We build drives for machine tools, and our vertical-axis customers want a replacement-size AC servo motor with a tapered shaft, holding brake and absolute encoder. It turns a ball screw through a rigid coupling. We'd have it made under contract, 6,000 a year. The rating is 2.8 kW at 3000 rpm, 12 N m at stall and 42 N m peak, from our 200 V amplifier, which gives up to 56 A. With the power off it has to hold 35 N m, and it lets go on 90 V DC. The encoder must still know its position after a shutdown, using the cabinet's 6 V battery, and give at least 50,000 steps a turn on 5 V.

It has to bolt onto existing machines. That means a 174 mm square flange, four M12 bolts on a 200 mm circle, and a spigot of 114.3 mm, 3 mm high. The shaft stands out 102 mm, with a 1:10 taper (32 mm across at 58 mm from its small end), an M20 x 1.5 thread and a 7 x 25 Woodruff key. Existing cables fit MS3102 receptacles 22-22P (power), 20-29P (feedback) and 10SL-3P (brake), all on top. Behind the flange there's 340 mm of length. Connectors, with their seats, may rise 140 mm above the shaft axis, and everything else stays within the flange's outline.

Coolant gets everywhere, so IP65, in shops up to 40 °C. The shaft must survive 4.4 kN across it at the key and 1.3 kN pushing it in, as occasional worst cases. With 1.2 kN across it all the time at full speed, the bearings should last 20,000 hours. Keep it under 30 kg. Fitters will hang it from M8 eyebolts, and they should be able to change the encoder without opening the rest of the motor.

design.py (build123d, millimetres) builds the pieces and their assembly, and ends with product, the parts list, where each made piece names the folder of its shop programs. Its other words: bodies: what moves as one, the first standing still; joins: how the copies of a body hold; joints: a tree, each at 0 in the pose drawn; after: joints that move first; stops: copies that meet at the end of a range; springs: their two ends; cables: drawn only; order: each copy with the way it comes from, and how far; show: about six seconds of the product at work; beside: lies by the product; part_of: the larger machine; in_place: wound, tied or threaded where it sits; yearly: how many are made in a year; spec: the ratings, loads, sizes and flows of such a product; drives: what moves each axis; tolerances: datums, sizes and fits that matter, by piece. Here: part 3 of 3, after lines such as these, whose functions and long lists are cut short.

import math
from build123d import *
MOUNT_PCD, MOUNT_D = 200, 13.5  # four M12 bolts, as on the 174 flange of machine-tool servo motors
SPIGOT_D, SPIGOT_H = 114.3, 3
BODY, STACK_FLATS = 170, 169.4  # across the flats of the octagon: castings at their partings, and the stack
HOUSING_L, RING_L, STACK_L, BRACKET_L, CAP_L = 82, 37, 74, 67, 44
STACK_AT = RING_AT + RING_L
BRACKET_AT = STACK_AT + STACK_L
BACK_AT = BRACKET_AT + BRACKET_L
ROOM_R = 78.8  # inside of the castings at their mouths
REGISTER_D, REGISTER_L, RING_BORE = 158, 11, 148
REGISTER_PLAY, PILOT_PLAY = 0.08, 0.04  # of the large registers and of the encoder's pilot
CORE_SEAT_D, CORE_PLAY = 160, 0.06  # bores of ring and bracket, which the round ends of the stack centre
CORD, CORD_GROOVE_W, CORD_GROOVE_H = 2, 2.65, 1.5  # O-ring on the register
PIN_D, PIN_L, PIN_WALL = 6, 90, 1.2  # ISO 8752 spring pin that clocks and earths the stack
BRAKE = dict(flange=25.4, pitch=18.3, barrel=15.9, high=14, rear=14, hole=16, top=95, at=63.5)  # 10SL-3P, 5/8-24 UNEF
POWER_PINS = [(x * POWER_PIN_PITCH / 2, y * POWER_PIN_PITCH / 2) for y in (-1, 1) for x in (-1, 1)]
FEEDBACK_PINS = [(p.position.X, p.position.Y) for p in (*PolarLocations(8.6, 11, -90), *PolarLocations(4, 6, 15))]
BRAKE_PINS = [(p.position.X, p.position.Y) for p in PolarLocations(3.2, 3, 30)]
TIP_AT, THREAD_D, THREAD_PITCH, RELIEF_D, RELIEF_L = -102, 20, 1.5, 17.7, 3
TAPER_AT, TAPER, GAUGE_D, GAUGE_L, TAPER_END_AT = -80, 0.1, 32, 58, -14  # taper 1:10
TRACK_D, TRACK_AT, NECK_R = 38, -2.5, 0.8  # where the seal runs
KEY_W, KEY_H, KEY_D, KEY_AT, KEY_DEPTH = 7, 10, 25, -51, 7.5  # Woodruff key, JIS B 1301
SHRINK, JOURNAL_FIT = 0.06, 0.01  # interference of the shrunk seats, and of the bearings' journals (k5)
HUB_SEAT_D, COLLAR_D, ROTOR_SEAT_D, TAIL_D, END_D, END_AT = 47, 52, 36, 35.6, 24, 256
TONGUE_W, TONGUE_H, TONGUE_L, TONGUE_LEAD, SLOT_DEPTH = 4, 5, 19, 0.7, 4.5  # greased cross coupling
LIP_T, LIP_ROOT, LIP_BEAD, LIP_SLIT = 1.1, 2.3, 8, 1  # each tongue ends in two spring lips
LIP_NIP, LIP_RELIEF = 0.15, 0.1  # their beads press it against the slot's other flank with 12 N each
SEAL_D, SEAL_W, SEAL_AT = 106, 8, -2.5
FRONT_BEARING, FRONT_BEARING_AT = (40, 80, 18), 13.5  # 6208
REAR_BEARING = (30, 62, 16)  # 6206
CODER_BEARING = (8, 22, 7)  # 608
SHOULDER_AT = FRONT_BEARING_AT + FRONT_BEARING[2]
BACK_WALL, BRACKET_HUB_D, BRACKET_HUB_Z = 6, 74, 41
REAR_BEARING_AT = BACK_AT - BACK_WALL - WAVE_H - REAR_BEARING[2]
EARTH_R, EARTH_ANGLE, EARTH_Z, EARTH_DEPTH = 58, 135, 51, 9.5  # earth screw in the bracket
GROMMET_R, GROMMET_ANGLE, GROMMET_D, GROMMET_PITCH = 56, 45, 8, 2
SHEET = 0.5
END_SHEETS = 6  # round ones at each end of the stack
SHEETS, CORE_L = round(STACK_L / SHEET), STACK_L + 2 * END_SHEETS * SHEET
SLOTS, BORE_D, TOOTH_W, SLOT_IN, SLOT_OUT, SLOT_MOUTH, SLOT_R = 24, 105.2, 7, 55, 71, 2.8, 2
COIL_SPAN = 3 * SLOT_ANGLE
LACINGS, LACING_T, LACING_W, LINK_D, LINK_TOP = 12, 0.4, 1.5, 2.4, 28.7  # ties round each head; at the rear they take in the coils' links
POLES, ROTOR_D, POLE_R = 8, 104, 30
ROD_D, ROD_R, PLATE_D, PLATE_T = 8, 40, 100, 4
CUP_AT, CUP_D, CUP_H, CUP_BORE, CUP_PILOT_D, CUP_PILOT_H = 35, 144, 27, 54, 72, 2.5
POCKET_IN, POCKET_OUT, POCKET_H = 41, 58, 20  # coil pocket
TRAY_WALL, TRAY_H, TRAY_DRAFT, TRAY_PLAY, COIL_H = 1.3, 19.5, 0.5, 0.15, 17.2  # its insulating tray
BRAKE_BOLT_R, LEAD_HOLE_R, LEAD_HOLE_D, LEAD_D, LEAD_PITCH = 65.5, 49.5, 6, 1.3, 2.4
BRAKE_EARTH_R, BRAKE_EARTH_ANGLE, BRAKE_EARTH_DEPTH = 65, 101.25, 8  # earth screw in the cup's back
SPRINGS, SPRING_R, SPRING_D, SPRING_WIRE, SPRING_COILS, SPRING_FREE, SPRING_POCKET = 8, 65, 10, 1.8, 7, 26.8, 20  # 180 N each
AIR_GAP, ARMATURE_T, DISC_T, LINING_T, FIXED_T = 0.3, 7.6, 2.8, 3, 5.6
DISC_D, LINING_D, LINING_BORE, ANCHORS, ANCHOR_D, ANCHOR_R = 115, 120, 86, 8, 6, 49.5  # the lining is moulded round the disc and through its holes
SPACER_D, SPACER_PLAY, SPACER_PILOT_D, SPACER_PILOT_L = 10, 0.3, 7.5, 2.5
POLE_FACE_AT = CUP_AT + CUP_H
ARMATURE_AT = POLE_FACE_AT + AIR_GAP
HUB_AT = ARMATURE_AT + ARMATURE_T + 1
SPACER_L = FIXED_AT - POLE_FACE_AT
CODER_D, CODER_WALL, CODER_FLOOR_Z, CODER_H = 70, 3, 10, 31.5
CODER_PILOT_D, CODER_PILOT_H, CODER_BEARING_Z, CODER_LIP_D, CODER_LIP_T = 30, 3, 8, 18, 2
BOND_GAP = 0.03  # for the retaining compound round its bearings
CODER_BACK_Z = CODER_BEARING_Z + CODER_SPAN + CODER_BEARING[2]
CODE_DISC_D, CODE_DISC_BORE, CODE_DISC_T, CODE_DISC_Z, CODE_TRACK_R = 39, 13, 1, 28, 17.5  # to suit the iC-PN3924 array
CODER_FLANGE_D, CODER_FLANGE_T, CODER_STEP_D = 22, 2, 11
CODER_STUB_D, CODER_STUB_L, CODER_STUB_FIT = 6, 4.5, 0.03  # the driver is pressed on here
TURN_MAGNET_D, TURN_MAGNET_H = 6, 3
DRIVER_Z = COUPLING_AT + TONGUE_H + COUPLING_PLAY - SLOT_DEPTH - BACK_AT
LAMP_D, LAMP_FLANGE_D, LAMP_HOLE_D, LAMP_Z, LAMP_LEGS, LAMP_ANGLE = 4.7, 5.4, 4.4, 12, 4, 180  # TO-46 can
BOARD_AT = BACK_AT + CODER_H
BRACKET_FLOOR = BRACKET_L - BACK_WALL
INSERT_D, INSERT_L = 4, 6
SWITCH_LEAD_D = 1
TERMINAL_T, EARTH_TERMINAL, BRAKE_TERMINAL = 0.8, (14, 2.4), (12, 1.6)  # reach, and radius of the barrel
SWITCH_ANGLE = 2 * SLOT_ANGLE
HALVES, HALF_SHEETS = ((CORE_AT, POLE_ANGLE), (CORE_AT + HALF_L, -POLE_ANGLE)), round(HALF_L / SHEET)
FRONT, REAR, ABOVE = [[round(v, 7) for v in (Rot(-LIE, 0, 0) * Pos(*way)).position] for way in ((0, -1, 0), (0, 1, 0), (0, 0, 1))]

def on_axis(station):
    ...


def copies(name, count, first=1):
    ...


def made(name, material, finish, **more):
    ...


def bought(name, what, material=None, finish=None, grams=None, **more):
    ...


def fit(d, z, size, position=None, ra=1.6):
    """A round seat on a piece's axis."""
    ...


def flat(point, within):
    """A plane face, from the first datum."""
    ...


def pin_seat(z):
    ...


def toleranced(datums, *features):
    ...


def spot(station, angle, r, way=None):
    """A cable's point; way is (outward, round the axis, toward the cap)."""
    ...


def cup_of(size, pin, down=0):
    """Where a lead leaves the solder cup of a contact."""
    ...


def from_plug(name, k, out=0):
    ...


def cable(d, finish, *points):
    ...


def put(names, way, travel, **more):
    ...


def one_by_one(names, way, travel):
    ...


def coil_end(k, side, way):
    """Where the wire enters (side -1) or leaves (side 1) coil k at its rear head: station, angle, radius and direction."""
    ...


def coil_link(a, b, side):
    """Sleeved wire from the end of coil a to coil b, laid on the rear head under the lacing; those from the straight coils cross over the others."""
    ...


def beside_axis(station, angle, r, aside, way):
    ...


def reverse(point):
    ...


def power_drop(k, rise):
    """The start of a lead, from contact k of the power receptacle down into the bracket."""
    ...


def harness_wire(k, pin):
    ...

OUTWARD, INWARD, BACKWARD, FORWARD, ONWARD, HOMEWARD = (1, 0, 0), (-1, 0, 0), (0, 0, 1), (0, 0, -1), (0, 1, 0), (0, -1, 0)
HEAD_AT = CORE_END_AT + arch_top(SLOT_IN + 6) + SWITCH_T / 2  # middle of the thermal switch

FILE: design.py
STATOR_SHEETS, ROTOR_SHEETS = copies("Stator lamination", SHEETS), copies("Rotor lamination", 2 * HALF_SHEETS)
CORE_SHEETS = [*copies("End lamination", END_SHEETS), *STATOR_SHEETS, *copies("End lamination", END_SHEETS, END_SHEETS + 1)]
COILS = [f"{kind} stator coil-{k}" for k in range(1, SLOTS // 4 + 1) for kind in ("Bent", "Straight")]  # U, V, W in turn
LINERS, WEDGES, MAGNETS, RODS = copies("Slot liner", SLOTS), copies("Slot wedge", SLOTS), copies("Rotor magnet", 2 * POLES), copies("Rotor rod", POLES)
FRONT_TIES, REAR_TIES, PLATES, PUTTY = copies("Front lacing", LACINGS), copies("Rear lacing", LACINGS), copies("Rotor end plate", 2), copies("Balancing putty", 2)

product = {
    "name": "AC servo motor 2.8 kW with tapered shaft, holding brake and absolute encoder",
    "yearly": 6000,
    "pieces": {
        **made("Front housing", "aluminium A356", "black paint"),  # flange face and spigot are masked and stay bare
        **made("Stator ring", "aluminium A356", "black paint"),
        **made("Rear bracket", "aluminium A356", "black paint"),
        **made("Cap", "PBT-GF30 V0", "#d8141c plastic"),
        **made("Cap gasket", "foam", "black rubber"),  # closed-cell nitrile sponge
        **made("Rating label", "PET", "#f5dc14 plastic"),
        **made("Stator lamination", "electrical steel M400-50A", "black paint"),  # only the outside of the finished stack is painted
        **made("End lamination", "electrical steel M400-50A", "grey steel"),
        # both are DMD laminate: polyester film between resin-soaked polyester fleeces, class F (155 C)
        **made("Slot liner", "PET", "white plastic", flexible=True),
        **made("Slot wedge", "PET", "white plastic"),
        **made("Shaft", "steel C45", "bright steel"),
        **made("Rotor lamination", "electrical steel M400-50A", "grey steel"),
        **made("Rotor rod", "stainless steel 304", "stainless steel"),
        **made("Rotor end plate", "stainless steel 304", "stainless steel"),
        **made("Bearing retainer", "steel C45", "zinc steel"),
        **made("Brake cup", "mild steel S235", "zinc steel"),
        **made("Coil tray", "PBT-GF30", "black plastic"),
        **made("Brake armature", "mild steel S235", "blackened steel"),
        **made("Brake plate", "mild steel S235", "blackened steel"),
        **made("Brake spacer", "free-cutting steel 11SMnPb30", "zinc steel"),
        **made("Brake spring", "spring steel", "spring steel"),
        **made("Brake disc", "steel C45", "blackened steel"),
        **made("Brake lining", "bakelite", "brown plastic"),  # phenolic-bonded friction compound, friction 0.35 or more on steel: 52 N m, and 35 down to 0.24
        **made("Brake hub", "steel C45", "blackened steel"),
        **made("Cross coupling", "PBT-GF30", "black plastic", flexible=True),
        **made("Encoder housing", "aluminium A380", "aluminium"),
        **made("Encoder shaft", "stainless steel 303", "stainless steel"),
        **made("Encoder driver", "stainless steel 303", "stainless steel"),
        **made("Encoder board", "FR4", "green"),
        # the maker buys the wire and winds the coils; 0.87 N m an ampere cold, 158 V at 3000 rpm, cogging 0.14 N m
        **bought("Bent stator coil", "enamelled copper wire 4 x 0.95 mm, class F, 21 turns", "copper", "copper", 185),
        **bought("Straight stator coil", "enamelled copper wire 4 x 0.95 mm, class F, 21 turns, long lay", "copper", "copper", 175),
        **bought("Phase paper", "aramid phase insulation paper NMN 0.3 mm, class F", "aramid paper", "#e8dcb0 plastic", 6, flexible=True),
        **bought("Front head tape", "glass cloth insulating tape 0.3 mm, class F, 3.5 m", "glass cloth", "white plastic", 8, flexible=True),
        **bought("Rear head tape", "glass cloth insulating tape 0.3 mm, class F, 1.5 m", "glass cloth", "white plastic", 4, flexible=True),
        **bought("Front lacing", "braided lacing cord 1.5 mm, class F, 0.10 m", "polyester", "white plastic", 0.05, flexible=True),
        **bought("Rear lacing", "braided lacing cord 1.5 mm, class F, 0.12 m", "polyester", "white plastic", 0.06, flexible=True),
        **bought("Brake coil", "self-bonding enamelled copper wire 0.28 mm, 2300 turns, for a 35 N m brake, 90 V DC 40 W", "copper", "copper", 400),
        **bought("Potting resin", "epoxy potting resin, class F", "epoxy resin", "black plastic", 12),
        **bought("Balancing putty", "filled epoxy resin balancing putty", "epoxy resin", "grey plastic", 1.1),
        **bought("Thermal switch", "winding thermal switch 140 C, opens when hot, in its sleeve", "PET", "white plastic", 2),
        **bought("Rotor magnet", "ferrite magnet block Y40, 40 x 27 x 13", "ferrite", "dark grey", 68),  # magnetised through its thickness, like poles facing
        **bought("Front bearing inner ring", "deep-groove ball bearing 6208-2RS1, 40 x 80 x 18", "bearing steel 100Cr6", "bright steel", 110),
        **bought("Front bearing outer ring", "deep-groove ball bearing 6208-2RS1, 40 x 80 x 18", "bearing steel 100Cr6", "bright steel", 260),
        **bought("Rear bearing inner ring", "deep-groove ball bearing 6206-2RZ, 30 x 62 x 16", "bearing steel 100Cr6", "bright steel", 60),
        **bought("Rear bearing outer ring", "deep-groove ball bearing 6206-2RZ, 30 x 62 x 16", "bearing steel 100Cr6", "bright steel", 140),
        **bought("Encoder bearing inner ring", "deep-groove ball bearing 608-2Z, 8 x 22 x 7", "bearing steel 100Cr6", "bright steel", 3.5),
        **bought("Encoder bearing outer ring", "deep-groove ball bearing 608-2Z, 8 x 22 x 7", "bearing steel 100Cr6", "bright steel", 8.5),
        **bought("Shaft seal", "rotary shaft seal 38 x 106 x 8, steel-cased, type AS, nbr", "rubber NBR", "#3a3a34 rubber", 85),  # a special size, made to order
        **bought("Register O-ring", f"ORING {REGISTER_D - 2 * CORD_GROOVE_H:g}x{CORD}"),
        **bought("Wave washer", "wave spring washer for bearing 6206, 61.6 x 52.3 x 0.7, 120 N", "spring steel", "bright steel", 4.6),
        **bought("Shaft circlip", "shaft circlip DIN 471 40 x 1.75, groove 37.5 x 1.85", "spring steel", "blackened spring steel", 6, flexible=True),
        **bought("Encoder wave washer", "wave spring washer for bearing 608, 21.6 x 17.8 x 0.3, 30 N", "spring steel", "bright steel", 0.28, flexible=True),
        **bought("Hub key", "parallel key DIN6885 A 8 x 7 x 20, steel C45", "steel C45", "bright steel", 8),
        **bought("Stack pin", f"slotted spring pin ISO 8752 {PIN_D} x {PIN_L}, heavy duty", "spring steel", "oiled spring steel", 12),
        **bought("Flange screw", "ISO4762 M6x90"),
        **bought("Tie bolt", "through bolt M6 x 160, socket head, class 10.9", "alloy steel 42CrMo4", "blackened steel", 38,
                 threads=[{"male": True, "d": 6, "pitch": 1, "from": [0, 0, -130], "to": [0, 0, -160]}]),
        **bought("Tie nut", "ISO4032 M6", finish="blackened steel"),
        **bought("Tie washer", "toothed lock washer M6, DIN 6798 J, 6.4 x 11 x 0.7", "spring steel", "zinc steel", 0.3),
        **bought("Cap washer", "ISO7089 M5", finish="blackened steel"),
        **bought("Cap screw", "ISO4762 M5x20", finish="blackened steel"),
        **bought("Brake screw", "ISO4762 M5x35"),  # set with thread lock
        **bought("Retainer screw, thread lock", "ISO4762 M4x12"),
        **bought("Encoder screw", "ISO4762 M4x20"),  # set with thread lock
        **bought("Earth screw", "ISO7045 M4x8"),
        **bought("Earth washer", "spring lock washer M4, DIN 127 B, 4.1 x 7.6 x 0.9", "zinc steel", "zinc steel", 0.2),
        **bought("Board screw", "ISO7045 M3x10"),  # set with thread lock
        **bought("Receptacle screw", "ISO7045 M3x10", finish="blackened steel"),
        **bought("Cap insert", f"INSERT M3x{INSERT_L}"),
        **bought("Earth terminal", "crimp ring terminal M4, bare, 2.5-4 mm2", "copper, tinned", "tin", 1),
        **bought("Brake earth terminal", "crimp ring terminal M4, bare, 0.5-1 mm2", "copper, tinned", "tin", 0.6),
        **bought("Grommet", "two-wire sealing grommet for an 8 mm hole, 6 mm panel", "rubber NBR", "black rubber", 0.7),
        **bought("Encoder code disc", "glass code disc 39 x 13 x 1 for iC-PN3924, tracks of 1024, 1023 and 992 lines about radius 17.5", "glass", "clear", 2.7),
        **bought("Turn counter magnet", f"MAGNET {TURN_MAGNET_D}x{TURN_MAGNET_H}"),  # magnetised across its diameter
        **bought("Encoder LED", "infrared LED iC-TL85 TO46-2L1, 850 nm, with collimating lens, 50 mA, 125 C", "steel", "nickel", 0.4),
        **bought("Harness socket", "JST GH socket SM08B-GHS-TB", "PA6", "white plastic", 0.4),
        **bought("Harness plug", "JST GH plug GHR-08V-S with crimp contacts", "PBT", "white plastic", 0.2),
        **bought("Two-way socket", "JST GH socket SM02B-GHS-TB", "PA6", "white plastic", 0.2),
        **bought("Two-way plug", "JST GH plug GHR-02V-S with crimp contacts", "PBT", "white plastic", 0.1),
        **bought("Power receptacle", "box receptacle MS3102A22-22P, 4 pins, 46 A, 500 V", "aluminium", "#2c2c20 paint", 45),
        **bought("Power contact", "box receptacle MS3102A22-22P, 4 pins, 46 A, 500 V", "brass", "silver", 2.7),
        **bought("Feedback receptacle", "box receptacle MS3102A20-29P, 17 pins, 13 A", "aluminium", "#2c2c20 paint", 36),
        **bought("Feedback contact", "box receptacle MS3102A20-29P, 17 pins, 13 A", "brass", "silver", 0.5),
        **bought("Brake receptacle", "box receptacle MS3102A10SL-3P, 3 pins, 13 A", "aluminium", "#2c2c20 paint", 12),
        **bought("Brake contact", "box receptacle MS3102A10SL-3P, 3 pins, 13 A", "brass", "silver", 0.4),
        **bought("Power gasket", "flange gasket MS52000, shell 22", "rubber NBR", "black rubber", 1),
        **bought("Feedback gasket", "flange gasket MS52000, shell 20", "rubber NBR", "black rubber", 0.9),
        **bought("Brake gasket", "flange gasket MS52000, shell 10", "rubber NBR", "black rubber", 0.5),
        **bought("Shaft nut", "hexagon nut DIN 934 M20 x 1.5, 30 x 16", "zinc steel", "zinc steel", 58),

        **bought("Lock washer", "spring lock washer M20, DIN 127 B, 20.2 x 33.6 x 4", "zinc steel", "zinc steel", 15.6),
        **bought("Woodruff key", "Woodruff key JIS B 1301, 7 x 25", "steel C45", "grey steel", 10),
    },
    "bodies": {
        "stator": ["Front housing-1"],
        # the lined disc also floats along its spline, and the coupling across its slots
        "rotor": ["Shaft-1", *ROTOR_SHEETS, *MAGNETS, *RODS, *PLATES, *PUTTY, "Front bearing inner ring-1", "Rear bearing inner ring-1",
                  "Shaft circlip-1", "Brake hub-1", "Hub key-1", "Brake disc-1", "Brake lining-1", "Cross coupling-1", "Encoder shaft-1",
                  *copies("Encoder bearing inner ring", 2), "Encoder driver-1", "Encoder code disc-1", "Turn counter magnet-1"],
        "armature": ["Brake armature-1"],
    },
    "joins": [
        # the sheets carry a bonding varnish and are baked as a pack; the wound stack is impregnated with varnish, the rotor with resin
        *[[a, b, "glue"] for sheets in (CORE_SHEETS, ROTOR_SHEETS) for a, b in zip(sheets, sheets[1:])],
        *[[liner, STATOR_SHEETS[0], "glue"] for liner in LINERS],
        *[[wedge, liner, "glue"] for wedge, liner in zip(WEDGES, LINERS)],
        *[[coil, LINERS[2 * k], "glue"] for k, coil in enumerate(COILS)],
        *[[sheet, COILS[0], "glue"] for sheet in (*copies("Phase paper", 2), "Front head tape-1", "Rear head tape-1")],
        *[[tie, "Front head tape-1", "tie"] for tie in FRONT_TIES], *[[tie, "Rear head tape-1", "tie"] for tie in REAR_TIES],
        ["Thermal switch-1", COILS[1], "glue"],
        *[[magnet, ROTOR_SHEETS[1 + k // POLES * HALF_SHEETS], "glue"] for k, magnet in enumerate(MAGNETS)],
        *[[rod, plate, "press"] for rod in RODS for plate in PLATES],
        *[[dab, plate, "glue"] for dab, plate in zip(PUTTY, PLATES)],
        # the end plates and the hub are shrunk on; the sheets' keys and the hub's key carry the torque
        *[[piece, "Shaft-1", "press"] for piece in (*PLATES, "Brake hub-1", "Front bearing inner ring-1", "Rear bearing inner ring-1")],
        # the spring pin bites the cut edge of every sheet and both castings, and so earths them
        *[["Stack pin-1", piece, "press"] for piece in ("Stator ring-1", STATOR_SHEETS[SHEETS // 2], "Rear bracket-1")],
        ["Shaft seal-1", "Front housing-1", "press"],
        ["Brake coil-1", "Potting resin-1", "glue"], ["Potting resin-1", "Coil tray-1", "glue"], ["Coil tray-1", "Brake cup-1", "glue"],
        ["Brake lining-1", "Brake disc-1", "overmould"],
        *[[ring, "Encoder housing-1", "glue"] for ring in copies("Encoder bearing outer ring", 2)],  # the compound sets under the wave washer's preload
        ["Encoder driver-1", "Encoder shaft-1", "press"],
        *[[ring, "Encoder shaft-1", "press"] for ring in copies("Encoder bearing inner ring", 2)],  # js5, a push fit for a light load
        ["Encoder code disc-1", "Encoder shaft-1", "glue"], ["Turn counter magnet-1", "Encoder shaft-1", "glue"], ["Encoder LED-1", "Encoder housing-1", "glue"],
        *[[socket, "Encoder board-1", "solder"] for socket in ("Harness socket-1", *copies("Two-way socket", 2))],
        ["Harness plug-1", "Harness socket-1", "press"], *[[f"Two-way plug-{k}", f"Two-way socket-{k}", "press"] for k in (1, 2)],  # latched
        *[[insert, "Cap-1", "press"] for insert in copies("Cap insert", 4)],  # knurled and set with heat
        ["Rating label-1", STATOR_SHEETS[SHEETS // 2], "glue"],
    ],
    "joints": [
        {"name": "shaft", "type": "hinge", "on": "stator", "moves": "rotor", "at": on_axis(0), "axis": FRONT, "after": {"brake release": AIR_GAP}},
        {"name": "brake release", "type": "slide", "on": "stator", "moves": "armature", "at": on_axis(ARMATURE_AT), "axis": FRONT, "range": [0, AIR_GAP]},
    ],
    "stops": [
        {"joint": "brake release", "at": 0, "between": ["Brake armature-1", "Brake lining-1"]},
        {"joint": "brake release", "at": AIR_GAP, "between": ["Brake armature-1", "Brake cup-1"]},
    ],
    "springs": [{"copy": name, "from": spot(POLE_FACE_AT - SPRING_POCKET, 360 * k / SPRINGS, SPRING_R),
                 "to": ["armature", spot(ARMATURE_AT, 360 * k / SPRINGS, SPRING_R)[1]]} for k, name in enumerate(copies("Brake spring", SPRINGS))],
    # 12 N m is the rating at stall; it falls to 8.9 N m at full speed
    "drives": [{"joint": "shaft", "by": [STATOR_SHEETS[SHEETS // 2], ROTOR_SHEETS[SHEETS // 2]], "rated": 12, "peak": 42, "speed": 18000, "brake": True}],
    # Rails. 200 V three-phase from the amplifier's inverter, 15 A at stall and 56 A at peak: power receptacle A, B, C to the phases U, V, W
    # (four coils each, in star), D to the bracket's earth screw; the spring pin and the tie bolts' toothed washers carry earth on to stack and ring,
    # and the bare joint face to the housing. 90 V DC, 0.45 A from the cabinet's brake relay: brake receptacle A and B to the coil, C to the cup's earth
    # screw; the stop circuit opens that relay and cuts the inverter.
    # At every start the relay stays open while the inverter tests the brake with 35 N m.
    # 5 V, 0.3 A from the amplifier and 6 V from its battery: feedback receptacle to the encoder
    # board, with two returns and the request and data pairs. The board feeds its LED and reads the winding's thermal switch. Fuses, the current
    # limit and the brake's surge suppressor are in the cabinet.
    "cables": [
        # each lead to a receptacle lies in a loop, so that it is soldered with the receptacle lifted out, or unplugged with the cap off
        cable(3, "red silicone", *power_drop(0, 39), spot(BRACKET_AT + 39, 66, 45, HOMEWARD), spot(BRACKET_AT + 38, 44, 57, (1, -0.1, -0.3)), spot(*coil_end(1, -1, -1))),
        cable(3, "white silicone", *power_drop(2, 48), beside_axis(BRACKET_AT + 46, 90, 45, -15, HOMEWARD), beside_axis(BRACKET_AT + 44, 90, 56, -24, OUTWARD),
              spot(BRACKET_AT + 30, 73, 73, FORWARD), spot(*coil_end(2, -1, -1))),
        cable(3, "black silicone", *power_drop(1, 39), beside_axis(BRACKET_AT + 39, 90, 45, 15, ONWARD), beside_axis(BRACKET_AT + 38, 90, 55, 23, OUTWARD),
              spot(*coil_end(3, -1, -1))),
        cable(3, "green silicone", *power_drop(3, 48), spot(BRACKET_AT + 45, 120, 44, ONWARD), spot(BRACKET_AT + 45, 168, 44, ONWARD), spot(BRACKET_AT + 47, 182, 55, OUTWARD),
              spot(BRACKET_AT + 48, 168, 65, HOMEWARD), beside_axis(BRACKET_AT + EARTH_Z - EARTH_TERMINAL[1], EARTH_ANGLE, EARTH_R, EARTH_TERMINAL[0], HOMEWARD)),
        *[coil_link(k, k + 3, -1) for k in range(1, 10)],
        *[coil_link(k, 11, 1) for k in (10, 12)],  # star point
        *[cable(LEAD_D, "yellow silicone", beside_axis(POLE_FACE_AT - POCKET_H + TRAY_WALL, 90, LEAD_HOLE_R, side, FORWARD), beside_axis(CUP_AT - 1, 90, LEAD_HOLE_R, side, FORWARD),
                beside_axis(CUP_AT - 8, 90, LEAD_HOLE_R + 7, side, OUTWARD), beside_axis(CUP_AT - 8, 90, CUP_D / 2 - 5, side, OUTWARD),
                beside_axis(CUP_AT - 1, 90, CUP_D / 2 + 2, side, BACKWARD),
                *[spot(CUP_AT + back, 90 + turn * side, CUP_D / 2 + 2, (0, way * side, 1 - abs(way))) for back, turn, way in ((6, 9, 1), (15, 23, 0), (24, 12, -1))],
                cup_of(BRAKE, pin))
          for side, pin in ((LEAD_PITCH / 2, BRAKE_PINS[0]), (-LEAD_PITCH / 2, BRAKE_PINS[1]))],
        cable(LEAD_D, "green silicone", spot(CUP_AT - BRAKE_TERMINAL[1], BRAKE_EARTH_ANGLE, BRAKE_EARTH_R - BRAKE_TERMINAL[0], INWARD),
              *[spot(CUP_AT + back, BRAKE_EARTH_ANGLE + turn, r, way) for back, turn, r, way in (
                  (-6.5, 0, 48, FORWARD), (-11.5, 0, 53, OUTWARD), (-11, 0, 68, OUTWARD), (-3, 0, 75.5, BACKWARD), (4, 6, 75.5, ONWARD), (12, 12, 75.6, BACKWARD),
                  (21, 3, 75.7, (0, -1, 0.4)), (24.5, -6, 76, (0.2, -1, 0.2)))],
              cup_of(BRAKE, BRAKE_PINS[2])),
        *[cable(SWITCH_LEAD_D, "blue silicone", spot(HEAD_AT, SWITCH_ANGLE + COIL_SPAN / 2, SLOT_IN + 7 + side, ONWARD), spot(HEAD_AT + 9, SWITCH_ANGLE + 30, SLOT_IN + 4 + side, BACKWARD),
                spot(BACK_AT - BACK_WALL - 6, GROMMET_ANGLE, GROMMET_R + side, BACKWARD), spot(BACK_AT + 4, GROMMET_ANGLE, GROMMET_R + side, BACKWARD),
                spot(BOARD_AT, 14, GROMMET_R + side, (-0.3, -1, 0.4)), reverse(from_plug("thermal", k)))
          for k, side in enumerate((GROMMET_PITCH / 2, -GROMMET_PITCH / 2))],
        *[cable(0.8, "red silicone", beside_axis(BACK_AT + LAMP_Z - LAMP_LEGS, LAMP_ANGLE, CODE_TRACK_R, side, FORWARD),
                beside_axis(BACK_AT + 2.5, LAMP_ANGLE, CODE_TRACK_R + 5, side, OUTWARD), beside_axis(BACK_AT + 2.5, LAMP_ANGLE, CODER_D / 2, side, OUTWARD),
                beside_axis(BACK_AT + CODER_H / 2, LAMP_ANGLE, CODER_D / 2 + 8, side, BACKWARD), beside_axis(BOARD_AT - 3, LAMP_ANGLE, CODER_D / 2 + 8, side, BACKWARD),
                reverse(from_plug("lamp", k)))
          for k, side in enumerate((-1.25, 1.25))],
        *[harness_wire(k, pin) for k, pin in enumerate(sorted(FEEDBACK_PINS[2:10]))],
    ],
    "order": [
        {"group": "lined disc", "steps": [{"put": ["Brake disc-1"]}, put("Brake lining-1", REAR, 15)]},  # moulded on, then faced as one
        {"group": "brake", "steps": [
            {"put": ["Brake cup-1"]},
            put("Brake earth terminal-1", FRONT, 10),
            put("Earth washer-2", FRONT, 10),
            put("Earth screw-2", FRONT, 15),
            put("Coil tray-1", REAR, 35),
            put("Brake coil-1", REAR, 30),
            {"put": ["Potting resin-1"], "in_place": "poured"},
            put(copies("Brake spring", SPRINGS), REAR, 30),
            put(copies("Brake spacer", 4), REAR, 30),
            put("Brake armature-1", REAR, 30),
            put("@lined disc", REAR, 30),  # a splined mandrel in the cup's bore centres it until the screws are tight
            put("Brake plate-1", REAR, 20),
            put(copies("Brake screw", 4), REAR, 45)]},  # the gap is then gauged: 0.23 to 0.37
        *[{"group": f"{end} pack", "steps": [{"put": sheets[:1]}, *one_by_one(sheets[1:], REAR, 2)]}
          for end, sheets in (("front", ROTOR_SHEETS[:HALF_SHEETS]), ("rear", ROTOR_SHEETS[HALF_SHEETS:]))],
        {"group": "rotor core", "steps": [
            {"put": ["Rotor end plate-1"]},
            put(RODS, REAR, 20),
            put("@front pack", REAR, 90),
            put(MAGNETS[:POLES], REAR, 95),  # those of like weight lie opposite
            put("@rear pack", REAR, 50),
            put(MAGNETS[POLES:], REAR, 55),
            put("Rotor end plate-2", REAR, 20)]},
        {"group": "rotor", "steps": [
            {"put": ["Shaft-1"]},
            put("@rotor core", REAR, 155),
            put("Hub key-1", ABOVE, 40),
            put("Brake hub-1", FRONT, 200),
            {"put": PUTTY, "in_place": "poured"},  # balanced in two planes to G2.5 at 3000 rpm, 30 g mm each, in whichever pockets it asks for
            put(["Rear bearing inner ring-1", "Rear bearing outer ring-1"], REAR, 30)]},
        {"group": "wound stack", "steps": [
            {"put": CORE_SHEETS[:1]},  # stacked on a mandrel through bore and slots, and gauged to length
            *one_by_one(CORE_SHEETS[1:], REAR, 2),
            put("Stack pin-1", REAR, 95),
            put(LINERS, REAR, 95),
            put(WEDGES, REAR, 95),  # each is drawn in with its coil
            {"put": COILS[::2], "in_place": "wound"},
            put("Phase paper-1", FRONT, 30),
            put("Phase paper-2", REAR, 30),
            {"put": COILS[1::2], "in_place": "wound"},
            put("Thermal switch-1", REAR, 20),
            {"put": ["Front head tape-1", "Rear head tape-1"], "in_place": "wound"},
            {"put": [*FRONT_TIES, *REAR_TIES], "in_place": "tied"}]},
        {"group": "bracket", "steps": [
            {"put": ["Rear bracket-1"]},
            put("Grommet-1", REAR, 20),
            put("Earth terminal-1", FRONT, 60),
            put("Earth washer-1", FRONT, 60),
            put("Earth screw-1", FRONT, 70)]},
        {"group": "stator", "steps": [
            {"put": ["Stator ring-1"]},
            put("@wound stack", REAR, 60),  # both its faces get liquid sealant
            put("@bracket", REAR, 50),
            put(copies("Tie washer", 4), FRONT, 30),
            put(copies("Tie bolt", 4), FRONT, 185),
            put(copies("Tie washer", 4, 5), REAR, 30),
            put(copies("Tie nut", 4), REAR, 30),
            put("Register O-ring-1", FRONT, 20),
            put("Wave washer-1", FRONT, 195)]},  # grease holds it in the bore
        {"group": "board", "steps": [{"put": ["Encoder board-1"]}, put(["Harness socket-1", *copies("Two-way socket", 2)], REAR, 10)]},
        {"group": "encoder", "steps": [
            {"put": ["Encoder housing-1"]},
            put(["Encoder bearing inner ring-2", "Encoder bearing outer ring-2"], FRONT, 30),
            put("Encoder shaft-1", REAR, 35),  # a sleeve in the open bore backs the inner ring
            put("Encoder wave washer-1", FRONT, 30),
            put(["Encoder bearing inner ring-1", "Encoder bearing outer ring-1"], FRONT, 30),  # the shaft's bare flange lies on the anvil, as for the driver
            put("Encoder driver-1", FRONT, 15),
            put("Encoder LED-1", REAR, 30),
            put("Encoder code disc-1", REAR, 10),  # glass and magnet go on when all pressing is done
            put("Turn counter magnet-1", REAR, 10),
            put("Cross coupling-1", FRONT, 15),
            put("@board", REAR, 10),
            put(copies("Board screw", 3), REAR, 20),
            put("Two-way plug-2", [1, 0, 0], 10)]},
        {"group": "cap", "steps": [
            {"put": ["Cap-1"]},
            put(copies("Cap insert", 4), ABOVE, 15),
            put("Feedback gasket-1", ABOVE, 10),
            put(["Feedback receptacle-1", *copies("Feedback contact", len(FEEDBACK_PINS))], ABOVE, 25),
            put(copies("Receptacle screw", 4, 5), ABOVE, 35)]},
        {"put": ["Front housing-1"]},
        put("@brake", REAR, 60),
        put(copies("Brake screw", 4, 5), REAR, 70),
        put("Brake gasket-1", ABOVE, 10),
        put(["Brake receptacle-1", *copies("Brake contact", len(BRAKE_PINS))], ABOVE, 25),
        put(copies("Receptacle screw", 4, 9), ABOVE, 30),
        put("@rotor", REAR, 200),  # 90 V at the brake's receptacle frees the disc, and a sleeve in the bearing's seat guides the shaft
        put(["Front bearing inner ring-1", "Front bearing outer ring-1"], FRONT, 140),
        put("Shaft circlip-1", FRONT, 125),
        put("Bearing retainer-1", FRONT, 125),
        put(copies("Retainer screw, thread lock", 4), FRONT, 35),
        put("Shaft seal-1", FRONT, 115),
        put("@stator", REAR, 190),
        put(copies("Flange screw", 4), FRONT, 105),
        # the leads are soldered to each receptacle before it is screwed down
        put("Power gasket-1", ABOVE, 10),
        put(["Power receptacle-1", *copies("Power contact", len(POWER_PINS))], ABOVE, 25),
        put(copies("Receptacle screw", 4), ABOVE, 35),
        put("@encoder", REAR, 20),
        put(copies("Encoder screw", 4), REAR, 45),  # its zero is then taught against the rotor's poles
        put("Two-way plug-1", [-1, 0, 0], 10),
        put("Harness plug-1", ABOVE, 10),
        put("Cap gasket-1", REAR, 45),
        put("@cap", REAR, 45),
        put(copies("Cap washer", 4), REAR, 45),
        put(copies("Cap screw", 4), REAR, 65),
        put("Rating label-1", ABOVE, 10),
        {"put": ["Shaft nut-1", "Lock washer-1", "Woodruff key-1"], "from": [0, 0, 1], "travel": 20},
    ],
    "show": [
        {"move": {"brake release": AIR_GAP}, "seconds": 0.5},
        {"move": {"shaft": 1080}, "seconds": 3, "steady": True},
        {"move": {"shaft": 720}, "seconds": 2},
        {"move": {"brake release": 0}, "seconds": 0.5},
    ],
    # the brake's gap comes to 0.3 within 0.07, the stator's bore runs true to the rotor within 0.2, and the coupling keeps its end play
    "tolerances": {
        "Front housing": toleranced([(0, ROOM_R, 0), (SPIGOT_D / 2, 0, -SPIGOT_H / 2)], fit(SPIGOT_D, -SPIGOT_H / 2, "h7"), fit(SEAL_D, 1, "H8", 0.05),
                                    fit(FRONT_BEARING[1], SHOULDER_AT - 5, "H7", 0.03), fit(CUP_PILOT_D, CUP_AT - 1, "H8", 0.05), fit(REGISTER_D, HOUSING_L - 7, "H7", 0.04),
                                    flat((FRONT_BEARING[1] / 2 - 2, 0, SHOULDER_AT), 0.05), flat((BODY / 2 - 3, 0, HOUSING_L), 0.05)),
        "Stator ring": toleranced([(0, ROOM_R + 3, 0), (REGISTER_D / 2, 0, -7)], fit(REGISTER_D - REGISTER_PLAY, -7, "h7"), fit(CORE_SEAT_D, RING_L - 2, "H7", 0.04),
                                  flat((BODY / 2 - 3, 0, RING_L), 0.05), pin_seat(RING_L - 4)),
        "End lamination": toleranced([(SLOT_OUT + 4, 0, 0), ((CORE_SEAT_D - CORE_PLAY) / 2, 0, SHEET / 2)], fit(CORE_SEAT_D - CORE_PLAY, SHEET / 2, [-0.07, 0.05], ra=3.2)),
        "Rear bracket": toleranced([(0, ROOM_R + 3, 0), (CORE_SEAT_D / 2, 0, 2)], fit(CORE_SEAT_D, 2, "H7"), fit(REAR_BEARING[1], BRACKET_FLOOR - 8, "H7", 0.03),
                                   fit(CODER_PILOT_D, BRACKET_L - 2, "H7", 0.03), flat((REAR_BEARING[1] / 2 - 3, 0, BRACKET_FLOOR), 0.05),
                                   flat((SLOT_OUT, 0, BRACKET_L), 0.05), pin_seat(4)),
        "Shaft": toleranced([(FRONT_BEARING[0] / 2 + 1.5, 0, SHOULDER_AT), (FRONT_BEARING[0] / 2, 0, SHOULDER_AT - 5)], fit(TRACK_D, 2, "h8", 0.02, 0.4),
                            fit(FRONT_BEARING[0] + JOURNAL_FIT, SHOULDER_AT - 5, "js5", ra=0.4), fit(HUB_SEAT_D + SHRINK, HUB_AT + 0.5, "js6", 0.02),
                            fit(ROTOR_SEAT_D + SHRINK, STACK_AT, "js6", 0.02), fit(REAR_BEARING[0] + JOURNAL_FIT, REAR_BEARING_AT + 5, "js5", 0.02, 0.4),
                            flat((REAR_BEARING[0] / 2 + 1.5, 0, REAR_BEARING_AT), 0.1), flat((0, LIP_BEAD, END_AT - SLOT_DEPTH), 0.1),
                            *[flat((side * TONGUE_W / 2, LIP_BEAD, END_AT - 2), 0.025) for side in (-1, 1)]),
        "Rotor end plate": toleranced([(PLATE_D / 2 - 2, 0, 0), (ROTOR_SEAT_D / 2, 0, PLATE_T / 2)], fit(ROTOR_SEAT_D, PLATE_T / 2, "H6")),
        "Brake cup": toleranced([(POCKET_IN, 0, 0), (CUP_PILOT_D / 2, 0, -1)], fit(CUP_PILOT_D - REGISTER_PLAY, -1, "h8")),
        "Brake spacer": toleranced([(SPACER_D / 2 - 0.6, 0, 0), (SPACER_PILOT_D / 2, 0, -1)], flat((SPACER_D / 2 - 1, 0, SPACER_L), 0.02)),
        "Brake armature": toleranced([(ANCHOR_R, 0, 0)], flat((ANCHOR_R, 0, ARMATURE_T), 0.02)),
        "Brake lining": toleranced([(ANCHOR_R, 0, -LINING_T)], flat((ANCHOR_R, 0, DISC_T + LINING_T), 0.03)),
        "Cross coupling": toleranced([(LIP_BEAD, -TONGUE_W / 2, 2), (-TONGUE_W / 2, LIP_BEAD, -2)], flat((LIP_BEAD + 0.5, TONGUE_W / 2 + LIP_NIP, 2), 0.02),
                                     flat((TONGUE_W / 2 + LIP_NIP, LIP_BEAD + 0.5, -2), 0.02)),
        "Encoder driver": toleranced([(CODER_STEP_D / 2 - 1, 0, CODER_BEARING_Z), (CODER_STUB_D / 2, 0, CODER_BEARING_Z - 2)],
                                     fit(CODER_STUB_D - CODER_STUB_FIT, CODER_BEARING_Z - 2, "H7"), flat((LIP_BEAD, 0, DRIVER_Z + SLOT_DEPTH), 0.05),
                                     *[flat((LIP_BEAD, side * TONGUE_W / 2, DRIVER_Z + 2), 0.02) for side in (-1, 1)]),
        "Encoder shaft": toleranced([(CODER_STEP_D / 2 - 0.5, 0, CODER_BACK_Z), (CODER_BEARING[0] / 2, 0, CODER_BACK_Z - 3)],
                                    fit(CODER_BEARING[0], CODER_BACK_Z - 3, "js5", ra=0.4), fit(CODER_STUB_D, CODER_BEARING_Z - 2, "js6", 0.01, 0.4),
                                    flat((CODER_STUB_D / 2 + 0.4, 0, CODER_BEARING_Z), 0.03)),
        "Encoder housing": toleranced([(CODER_PILOT_D / 2 + 0.3, 0, 0), (CODER_PILOT_D / 2, 0, -1)], fit(CODER_PILOT_D - PILOT_PLAY, -1, "h7"),
                                      fit(CODER_BEARING[1] + BOND_GAP, CODER_BEARING_Z + 3, "H7", 0.02), flat((CODER_LIP_D / 2 + 1, 0, CODER_BACK_Z), 0.05)),
    },
    "part_of": "machine tool feed axis",
    "beside": ["Shaft nut-1", "Lock washer-1", "Woodruff key-1"],
    "spec": {"grams": 24000, "volts": 200, "watts": 2800, "ip": 65, "rpm": 3000,
             "mates": [["Front housing-1", f"PCD {MOUNT_PCD}"], ["Shaft-1", f"M{THREAD_D}x{THREAD_PITCH}"]],
             "loads": [{"on": "Shaft-1", "newtons": 4400, "way": [0, 0, -1], "at": on_axis(KEY_AT)},
                       {"on": "Shaft-1", "newtons": 1300, "way": REAR, "at": on_axis(TAPER_AT)},
                       {"joint": "shaft", "newton_metres": 42}]},
}
